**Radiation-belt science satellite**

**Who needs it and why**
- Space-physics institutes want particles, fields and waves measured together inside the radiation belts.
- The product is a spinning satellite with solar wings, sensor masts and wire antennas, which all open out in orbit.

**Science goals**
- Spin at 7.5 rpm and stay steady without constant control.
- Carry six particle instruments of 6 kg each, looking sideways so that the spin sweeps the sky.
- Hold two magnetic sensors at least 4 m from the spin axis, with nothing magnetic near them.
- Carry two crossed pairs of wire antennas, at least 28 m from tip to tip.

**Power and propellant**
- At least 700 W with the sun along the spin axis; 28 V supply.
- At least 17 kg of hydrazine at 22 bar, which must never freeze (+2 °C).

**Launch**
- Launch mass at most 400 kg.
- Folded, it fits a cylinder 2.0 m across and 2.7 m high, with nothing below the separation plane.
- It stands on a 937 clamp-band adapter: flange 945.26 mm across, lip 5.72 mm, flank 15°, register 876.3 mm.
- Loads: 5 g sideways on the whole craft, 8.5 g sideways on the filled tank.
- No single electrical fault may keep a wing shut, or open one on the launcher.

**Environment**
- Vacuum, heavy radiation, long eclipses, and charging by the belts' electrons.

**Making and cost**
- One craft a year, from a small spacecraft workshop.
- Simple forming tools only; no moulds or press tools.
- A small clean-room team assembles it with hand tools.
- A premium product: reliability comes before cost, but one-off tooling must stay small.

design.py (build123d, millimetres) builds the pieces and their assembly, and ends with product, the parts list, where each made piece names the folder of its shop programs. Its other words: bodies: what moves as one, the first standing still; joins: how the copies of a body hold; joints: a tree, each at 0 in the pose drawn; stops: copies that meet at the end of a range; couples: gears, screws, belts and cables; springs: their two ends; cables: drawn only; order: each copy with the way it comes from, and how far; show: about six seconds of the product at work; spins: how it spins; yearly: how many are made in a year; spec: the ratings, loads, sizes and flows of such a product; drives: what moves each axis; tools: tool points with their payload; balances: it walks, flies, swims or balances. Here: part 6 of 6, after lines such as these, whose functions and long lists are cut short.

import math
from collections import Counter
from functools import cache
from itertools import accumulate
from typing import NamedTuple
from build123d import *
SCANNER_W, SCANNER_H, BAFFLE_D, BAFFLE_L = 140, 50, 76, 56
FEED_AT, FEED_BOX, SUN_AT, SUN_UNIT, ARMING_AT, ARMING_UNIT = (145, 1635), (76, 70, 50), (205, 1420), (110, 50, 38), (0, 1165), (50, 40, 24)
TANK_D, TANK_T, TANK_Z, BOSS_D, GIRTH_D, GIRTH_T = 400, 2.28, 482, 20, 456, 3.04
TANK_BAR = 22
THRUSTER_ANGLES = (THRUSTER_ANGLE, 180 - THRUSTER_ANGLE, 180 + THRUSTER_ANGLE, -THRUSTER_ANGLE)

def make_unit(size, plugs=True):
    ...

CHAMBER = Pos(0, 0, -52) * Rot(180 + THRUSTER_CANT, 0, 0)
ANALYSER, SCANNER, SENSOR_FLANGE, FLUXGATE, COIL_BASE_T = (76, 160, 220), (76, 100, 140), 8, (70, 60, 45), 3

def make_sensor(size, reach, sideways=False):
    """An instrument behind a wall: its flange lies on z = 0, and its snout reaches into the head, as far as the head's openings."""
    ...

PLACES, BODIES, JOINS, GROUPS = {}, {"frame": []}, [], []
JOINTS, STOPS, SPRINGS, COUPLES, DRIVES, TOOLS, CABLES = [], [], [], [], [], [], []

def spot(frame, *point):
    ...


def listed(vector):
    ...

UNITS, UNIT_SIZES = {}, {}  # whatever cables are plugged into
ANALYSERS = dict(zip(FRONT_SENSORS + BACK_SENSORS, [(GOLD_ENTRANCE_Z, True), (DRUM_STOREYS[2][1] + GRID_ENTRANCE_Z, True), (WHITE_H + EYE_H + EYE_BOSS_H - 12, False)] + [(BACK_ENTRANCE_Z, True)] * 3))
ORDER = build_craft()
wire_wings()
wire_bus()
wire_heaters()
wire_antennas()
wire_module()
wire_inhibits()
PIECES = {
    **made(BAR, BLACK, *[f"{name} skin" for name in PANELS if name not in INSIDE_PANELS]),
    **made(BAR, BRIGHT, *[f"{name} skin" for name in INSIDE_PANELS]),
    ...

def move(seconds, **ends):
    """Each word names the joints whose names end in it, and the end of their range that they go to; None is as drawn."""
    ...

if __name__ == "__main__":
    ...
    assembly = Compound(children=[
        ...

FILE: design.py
        *[at * make_unit(ARMING_UNIT, False) for at in PLACES["Arming plug"]],  # Arming plug
        *[at * make_sensor(SCANNER, SCANNER_H - 14) for at in PLACES["Star scanner"]],  # Star scanner
        *[at * make_sensor(ANALYSER, *ANALYSERS["High-energy electron analyser"]) for at in PLACES["High-energy electron analyser"]],  # High-energy electron analyser
        *[at * make_sensor(ANALYSER, *ANALYSERS["Medium-energy electron analyser"]) for at in PLACES["Medium-energy electron analyser"]],  # Medium-energy electron analyser
        *[at * make_sensor(ANALYSER, *ANALYSERS["Medium-energy ion analyser"]) for at in PLACES["Medium-energy ion analyser"]],  # Medium-energy ion analyser
        *[at * make_sensor(ANALYSER, *ANALYSERS["Low-energy electron analyser"]) for at in PLACES["Low-energy electron analyser"]],  # Low-energy electron analyser
        *[at * make_sensor(ANALYSER, *ANALYSERS["Low-energy ion analyser"]) for at in PLACES["Low-energy ion analyser"]],  # Low-energy ion analyser
        *[at * make_sensor(ANALYSER, *ANALYSERS["Relativistic electron analyser"]) for at in PLACES["Relativistic electron analyser"]],  # Relativistic electron analyser
    ])

product = {
    "name": "Spin-stabilised radiation-belt satellite",
    "yearly": 1,
    "balances": True,
    "pieces": PIECES,
    "bodies": BODIES,
    "joins": JOINS,
    "joints": JOINTS,
    "stops": STOPS,
    "couples": COUPLES,
    "springs": SPRINGS,
    "drives": DRIVES,
    "tools": TOOLS,
    "spins": {"axis": [0, 0, 1], "at": [0, 0, 0]},  # at 7.5 rpm in free flight, set by the canted thrusters, and not on a tip as a top does
    # Rails
    #   36 V, 2 x 6.5 A and 2 x 4.8 A: the wide and the narrow wings' strings, through their diode blocks and yoke cables, to the power unit.
    #   26 V, 2 x 20 A: the two batteries, to and from the power unit.
    #   28 V, 12 A: power unit to computer, data recorder, attitude unit and mission processor, which feeds the instruments.
    #   26 V, 2 x 7 A: each battery's second output, to the transponder and the release board on its own wall. The transponder's decoder commands that board.
    #     The right board feeds one knife of all 14 release units, and the left one the other, so that either opens all wings.
    #     Each has two circuits, switched on both sides by separate commands: first the six band and neck ties (3.8 A on a full battery), then the eight knob and cone ties (5.0 A).
    #     All four wings thus open together, and the craft never stays with one pair out, when it would spin about its middle axis of inertia.
    #   28 V, 2 x 2 A: power unit to the two valve drivers; one works the latch valve, the other the thrusters.
    #   28 V, 2 x 1 A: power unit, up the trunk, to the masts' pin pullers.
    #   28 V, 6 A, always on: power unit to the heaters of tank (2 x 15 W), batteries (2 x 35 W), thrusters (4 x 8 W), fill valves (2 x 5 W) and valve module (10 W),
    #     which feeds the pipes' (6 x 2 W). Thermostats hold all between +10 and +25 C.
    #   24 V, 2 x 3.5 A: power unit to the motor boards; each has three H-bridges, limited to 1.1 A, for one mast and two wire winches (0.55 A each, and 0.15 A for a wire's feeder).
    #   5 V: mission processor to the six turn counters; attitude unit to the two sun sensors and the attitude magnetometer.
    #   On the launcher, ground power and tests come by the pull-away sockets inside the ring, to power unit and computer.
    # Inputs: the root switches go to the computer; star scanner, sun sensors and attitude magnetometer to the attitude unit, which commands the valve drivers;
    #   the wires go by their slip rings, and the search coil, to the wave receiver; the fluxgate goes to the magnetometer unit.
    # Stop circuits: each release board has three relays in series, one for its pair of arming contacts and one for each of its two separation switches.
    #   A third pair of arming contacts and two more separation switches each open a relay of their own in the power unit. These three lie in series in the motor and valve rails,
    #   so that on the launcher no command opens a valve. Behind them the hydrazine has three seats to pass: the latch valve's and each thruster's two.
    # The winches' worms are their brakes.
    # Earth: every bonded metal piece, the tiles and the blankets are set with silver-filled epoxy on bare spots, and the paint is conductive, so that nothing charges up.
    #   The live cells lie on insulating film, clear of the earthed skins.
    "cables": CABLES,
    "order": ORDER,
    "show": [
        move(0.8, reel=0, latch=1, lock=1),
        move(1.0, root=1, panel=1, puller=1),
        move(1.4, root=None, panel=None, puller=None),
        move(1.2, reel=None, latch=None, lock=None),
        {"move": {"spin": 90}, "seconds": 1.6, "steady": True},
    ],
    "spec": {
        "grams": 350000,  # at launch, with its hydrazine, of which none is drawn
        "volts": 28,
        "loads": [{"in": "Tank half-1", "bar": TANK_BAR}],
        "flows": [{"of": "hydrazine", "bar": TANK_BAR, "in": [0, 0, TANK_Z - TANK_D / 2 + 4], "out": listed(spot(UNITS["thruster", angle] * CHAMBER, 0, 0, 28)), "bore": 1} for angle in THRUSTER_ANGLES],
    },
}
